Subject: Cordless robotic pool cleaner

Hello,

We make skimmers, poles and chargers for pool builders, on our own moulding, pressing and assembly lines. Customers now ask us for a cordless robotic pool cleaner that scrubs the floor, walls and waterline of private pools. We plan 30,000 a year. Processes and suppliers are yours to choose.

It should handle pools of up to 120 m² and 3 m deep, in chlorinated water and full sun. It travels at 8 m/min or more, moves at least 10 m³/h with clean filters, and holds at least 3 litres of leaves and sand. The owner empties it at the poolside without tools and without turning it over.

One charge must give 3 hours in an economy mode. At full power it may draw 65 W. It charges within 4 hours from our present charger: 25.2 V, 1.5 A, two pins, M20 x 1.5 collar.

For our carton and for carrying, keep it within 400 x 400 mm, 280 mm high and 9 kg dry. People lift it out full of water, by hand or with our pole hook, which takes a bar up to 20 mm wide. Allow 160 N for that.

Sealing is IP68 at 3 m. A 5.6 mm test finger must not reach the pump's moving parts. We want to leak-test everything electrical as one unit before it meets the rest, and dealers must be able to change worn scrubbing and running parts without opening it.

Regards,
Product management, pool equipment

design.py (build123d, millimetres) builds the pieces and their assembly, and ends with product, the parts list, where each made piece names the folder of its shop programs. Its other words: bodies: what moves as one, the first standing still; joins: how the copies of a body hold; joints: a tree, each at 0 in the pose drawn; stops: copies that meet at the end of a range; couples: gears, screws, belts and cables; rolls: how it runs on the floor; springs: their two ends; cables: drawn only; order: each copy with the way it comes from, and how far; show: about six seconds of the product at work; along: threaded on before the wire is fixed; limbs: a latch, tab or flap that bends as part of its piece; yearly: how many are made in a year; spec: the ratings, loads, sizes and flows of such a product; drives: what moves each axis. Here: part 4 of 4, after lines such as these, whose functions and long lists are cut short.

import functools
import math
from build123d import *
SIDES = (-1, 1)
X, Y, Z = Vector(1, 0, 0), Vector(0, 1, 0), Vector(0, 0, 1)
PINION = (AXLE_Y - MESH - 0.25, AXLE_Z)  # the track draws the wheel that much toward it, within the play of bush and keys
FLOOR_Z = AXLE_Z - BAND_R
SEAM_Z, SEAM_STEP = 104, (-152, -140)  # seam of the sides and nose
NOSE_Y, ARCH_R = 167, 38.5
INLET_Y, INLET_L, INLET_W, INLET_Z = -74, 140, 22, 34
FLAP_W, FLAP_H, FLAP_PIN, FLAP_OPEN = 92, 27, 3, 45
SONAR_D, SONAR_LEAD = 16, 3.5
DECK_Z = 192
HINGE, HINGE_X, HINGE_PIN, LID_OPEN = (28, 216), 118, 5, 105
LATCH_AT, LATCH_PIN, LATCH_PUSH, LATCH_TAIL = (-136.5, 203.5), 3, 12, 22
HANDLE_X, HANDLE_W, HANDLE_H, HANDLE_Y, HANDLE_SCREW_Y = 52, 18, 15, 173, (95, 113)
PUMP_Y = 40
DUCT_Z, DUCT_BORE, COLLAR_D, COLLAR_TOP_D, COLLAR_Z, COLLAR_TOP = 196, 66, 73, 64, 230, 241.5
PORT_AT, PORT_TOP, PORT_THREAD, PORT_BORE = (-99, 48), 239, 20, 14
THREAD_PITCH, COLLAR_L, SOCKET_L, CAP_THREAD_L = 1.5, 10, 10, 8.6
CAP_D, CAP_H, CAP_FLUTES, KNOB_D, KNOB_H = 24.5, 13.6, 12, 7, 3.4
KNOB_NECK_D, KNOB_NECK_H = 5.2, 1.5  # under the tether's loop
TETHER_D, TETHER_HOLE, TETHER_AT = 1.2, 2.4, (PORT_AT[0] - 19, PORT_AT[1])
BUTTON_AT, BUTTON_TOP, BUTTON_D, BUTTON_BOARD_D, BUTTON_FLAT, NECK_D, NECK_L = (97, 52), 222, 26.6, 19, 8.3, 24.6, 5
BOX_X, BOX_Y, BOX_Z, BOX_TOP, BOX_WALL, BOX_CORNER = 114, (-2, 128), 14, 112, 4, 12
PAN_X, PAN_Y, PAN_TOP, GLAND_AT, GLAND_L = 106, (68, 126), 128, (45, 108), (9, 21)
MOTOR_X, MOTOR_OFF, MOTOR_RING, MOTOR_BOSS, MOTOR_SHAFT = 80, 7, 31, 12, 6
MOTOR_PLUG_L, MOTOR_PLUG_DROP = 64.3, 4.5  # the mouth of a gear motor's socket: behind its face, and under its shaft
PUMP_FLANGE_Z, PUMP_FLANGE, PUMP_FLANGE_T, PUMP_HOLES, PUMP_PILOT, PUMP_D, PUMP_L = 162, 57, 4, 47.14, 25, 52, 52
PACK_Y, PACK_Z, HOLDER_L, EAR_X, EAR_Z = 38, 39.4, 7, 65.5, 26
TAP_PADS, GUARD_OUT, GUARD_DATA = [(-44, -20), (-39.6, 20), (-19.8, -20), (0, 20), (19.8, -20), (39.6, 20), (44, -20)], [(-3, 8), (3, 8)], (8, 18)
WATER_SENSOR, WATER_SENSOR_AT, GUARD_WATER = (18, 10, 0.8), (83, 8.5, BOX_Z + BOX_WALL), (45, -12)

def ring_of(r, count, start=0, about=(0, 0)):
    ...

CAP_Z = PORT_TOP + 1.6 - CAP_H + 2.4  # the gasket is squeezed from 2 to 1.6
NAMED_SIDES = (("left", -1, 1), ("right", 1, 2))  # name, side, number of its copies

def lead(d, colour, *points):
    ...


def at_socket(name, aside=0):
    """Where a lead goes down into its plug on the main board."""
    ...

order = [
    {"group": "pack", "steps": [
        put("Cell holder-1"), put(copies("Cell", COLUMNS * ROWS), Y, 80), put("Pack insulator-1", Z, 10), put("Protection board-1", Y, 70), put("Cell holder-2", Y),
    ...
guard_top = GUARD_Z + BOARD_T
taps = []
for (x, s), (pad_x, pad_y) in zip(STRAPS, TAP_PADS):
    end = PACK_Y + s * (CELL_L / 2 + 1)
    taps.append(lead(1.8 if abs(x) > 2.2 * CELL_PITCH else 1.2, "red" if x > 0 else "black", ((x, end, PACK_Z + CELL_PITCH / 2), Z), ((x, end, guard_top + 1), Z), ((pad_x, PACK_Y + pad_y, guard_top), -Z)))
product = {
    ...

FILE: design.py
    # Rails: VPACK, 18 to 25.2 V, from the 6S2P pack through the protection board and the main board's 7.5 A fuse;
    #   the protection board cuts off charge and discharge by itself, and reports to the controller through a two-core lead. Once the water sensor is wet, it cuts off both and stays off.
    #   VBAT, the same behind the main switch: 3 A at full power, 1.4 A in economy mode, 7 A peak. Switched off, only the button's 3.3 V is live, and the cells give 0.15 mA.
    #   5 V, 0.5 A, from the main board's step-down converter; 3.3 V, 0.3 A, from its regulator; CHG, 25.2 V, 1.5 A, from the charger through a blocking diode;
    #   a bleeder takes the diode's reverse current, which would else lift the open port toward the pack's voltage.
    # Gear motors: a DRV8871 bridge each, 1 A at stall; the controller holds the wheels to 20 rpm; two wires each, and a four-core lead from the encoder to the controller.
    # Pump motor: a DRV8316 driver, 2.3 A at full speed, limited to 5.5 A; a six-core lead brings its Hall sensors and its thermistor to the controller.
    # Sonar: 5 V and a serial line, through the gland; a diode keeps its 5 V off the controller. Button and lamp: a four-core lead up the right tower. The button closes the main switch;
    #   a second press stops the pump's driver at once, and the main switch, which cuts all drives, drops when the controller ends or hangs.
    # There are no brakes, contactors or fans. The leads from the cover lie in loops, so that it lifts clear before they are unplugged.
    "cables": [
        *(lead(2.4, colour, ((x, PACK_Y + y, guard_top), Z), ((x / 2, 62 - x / 2, 92), (0, 0.3, 1)), ((0, 75, 107 - x / 2), Y), at_socket("battery", -x * 2 / 3)) for colour, (x, y) in zip(("black", "red"), GUARD_OUT)),
        lead(2, "grey", ((GUARD_DATA[0], PACK_Y + GUARD_DATA[1], guard_top), Z), ((5.5, 63, 90), (0, 0.4, 1)), ((7, 76, 108), (0.2, 1, 0)), at_socket("pack data")),
        lead(2, "grey", ((WATER_SENSOR_AT[0] - 4, WATER_SENSOR_AT[1] + 2.5, WATER_SENSOR_AT[2] + WATER_SENSOR[2]), Z), ((70, 22, 46), Z), ((58, 25, 70), -X), ((GUARD_WATER[0], PACK_Y + GUARD_WATER[1], guard_top), -Z)),
        *(lead(d, colour, ((s * (MOTOR_X - MOTOR_PLUG_L), PINION[0] + aside, PINION[1] - MOTOR_PLUG_DROP), X * -s), ((s * 8, PINION[0] + 1 + aside, 88), Z), ((s * 14 + aside, 64, 105), (s * 0.4, 1, 0.3)), ((s * 22 + aside, 78, 109), (s * 0.4, 1, 0)), at_socket(f"{side} motor", aside))
          for side, s, _ in NAMED_SIDES for d, colour, aside in ((1.4, "red", -5), (1.4, "black", -3), (2.4, "grey", 2))),
        lead(3.5, "black", ((0, PUMP_Y + PUMP_D / 2 + 2, PUMP_FLANGE_Z - PUMP_L + 7), Y), ((-14, 82, 118), -X), ((-60, 82, 118), -X), ((-76, 98, 118), Y), ((-60, 114, 119), X), ((-15, 116.5, 119), X), at_socket("pump")),
        lead(2, "grey", ((4, PUMP_Y + PUMP_D / 2 + 2, PUMP_FLANGE_Z - PUMP_L + 7), Y), ((16, 80, 116), X), ((66, 80, 115), X), ((84, 98, 115), Y), ((66, 117, 114), -X), ((32, 117, 113), -X), at_socket("pump sensors")),
        *(lead(1.6, colour, ((PORT_AT[0] + s * 2.4, PORT_AT[1], PORT_TOP - COLLAR_L - SOCKET_L - 4), -Z), ((PORT_AT[0] + s, PORT_AT[1], BOX_TOP + 1), -Z), ((PORT_AT[0] + s, 64, 103), Y), ((PORT_AT[0] + s, 100, 108), Y), ((-86, 113 - s, 110), X), ((-72 - s, 99, 111 + s), -Y), at_socket("charger", s * 1.25))
          for colour, s in zip(("red", "black"), SIDES)),
        lead(2, "grey", ((*BUTTON_AT, BUTTON_TOP - NECK_L), -Z), ((*BUTTON_AT, BOX_TOP + 1), -Z), ((BUTTON_AT[0], 66, 103), Y), ((BUTTON_AT[0], 100, 106), Y), ((86, 111, 108), -X), ((75, 98, 110), -Y), at_socket("button")),
        lead(SONAR_LEAD, "black", ((0, NOSE_Y - 12, SEAM_Z), -Y), ((4, 143, 117), Z), ((14, 136, 150), (0.3, -0.3, 1)), ((34, 118, 168), (0.7, -0.7, 0)), ((*GLAND_AT, PAN_TOP + GLAND_L[1]), -Z)),
        lead(2, "grey", ((*GLAND_AT, PAN_TOP - GLAND_L[0]), -Z), ((54, 108, 110), X), ((67, 98, 109), -Y), ((56, 88, 109), -X), ((42, 94, 109), (-0.6, 0.8, 0)), at_socket("sonar")),
        *taps,
        {"d": TETHER_D, "finish": "black rubber", "through": [  # the cap's tether slides through the hood; its slack hangs under it, and its end is tied round the tower
            ["cap", [PORT_AT[0] - KNOB_NECK_D / 2, PORT_AT[1], CAP_Z + CAP_H + KNOB_NECK_H / 2], [-1, 0, 0]], ["frame", [PORT_AT[0] - 16.5, PORT_AT[1], CAP_Z + 6], [-0.5, 0, -1]], ["frame", [*TETHER_AT, 226.5], [0, 0, -1]],
            ["frame", [*TETHER_AT, 214], [0, 0, -1]], ["frame", [TETHER_AT[0] - 6, TETHER_AT[1] + 12, 198], [0, 1, 0]], ["frame", [TETHER_AT[0] - 4, TETHER_AT[1] + 24, 206], [0.5, 0, 1]],
            ["frame", [TETHER_AT[0] + 4, TETHER_AT[1] + 16, 216], [0.5, -1, 0]], ["frame", [*ring_of(PORT_THREAD / 2 + 0.5, 1, 130, PORT_AT)[0], 216], [0.6, -0.8, 0]]]},
    ],
    "order": order,
    "show": [
        {"move": {"roll": 330, "impeller": 2880, "inlet flap": 50}, "seconds": 2, "steady": True},
        {"move": {"roll": 165, "impeller": 4320}, "seconds": 1, "steady": True},
        {"move": {"inlet flap": 0, "left flap": FLAP_OPEN, "right flap": FLAP_OPEN}, "seconds": 0.6},
        {"move": {"left flap": 0, "right flap": 0, "latch": LATCH_PUSH}, "seconds": 0.4},
        {"move": {"lid": LID_OPEN}, "seconds": 1},
        {"move": {"basket": 150}, "seconds": 1},
    ],
    "spec": {
        # 65 W is the rated input, drawn on walls and at full suction. The 3 h are the economy mode: the pump at 70% of its speed takes 18 W, the whole robot 30 W, of 99 Wh
        "grams": 8000, "size": [360, 356, 246], "volts": 25.2, "watts": 65, "ip": 68, "run_hours": 3,
        # It is lifted out of the pool by its handle, full of water, and works 3 m deep
        "loads": [{"on": "Handle-1", "newtons": 160, "way": list(Y), "at": [0, HANDLE_Y - HANDLE_W, DECK_Z + HANDLE_H / 2]}, {"in": "Motor box-1", "bar": 0.3}],
        "flows": [{"of": "water", "bar": 0.05, "in": [0, INLET_Y, FLOOR_Z + 3], "out": [0, PUMP_Y, COLLAR_Z - 4], "open": {"inlet flap": 50}, "bore": 10}],
    },
}
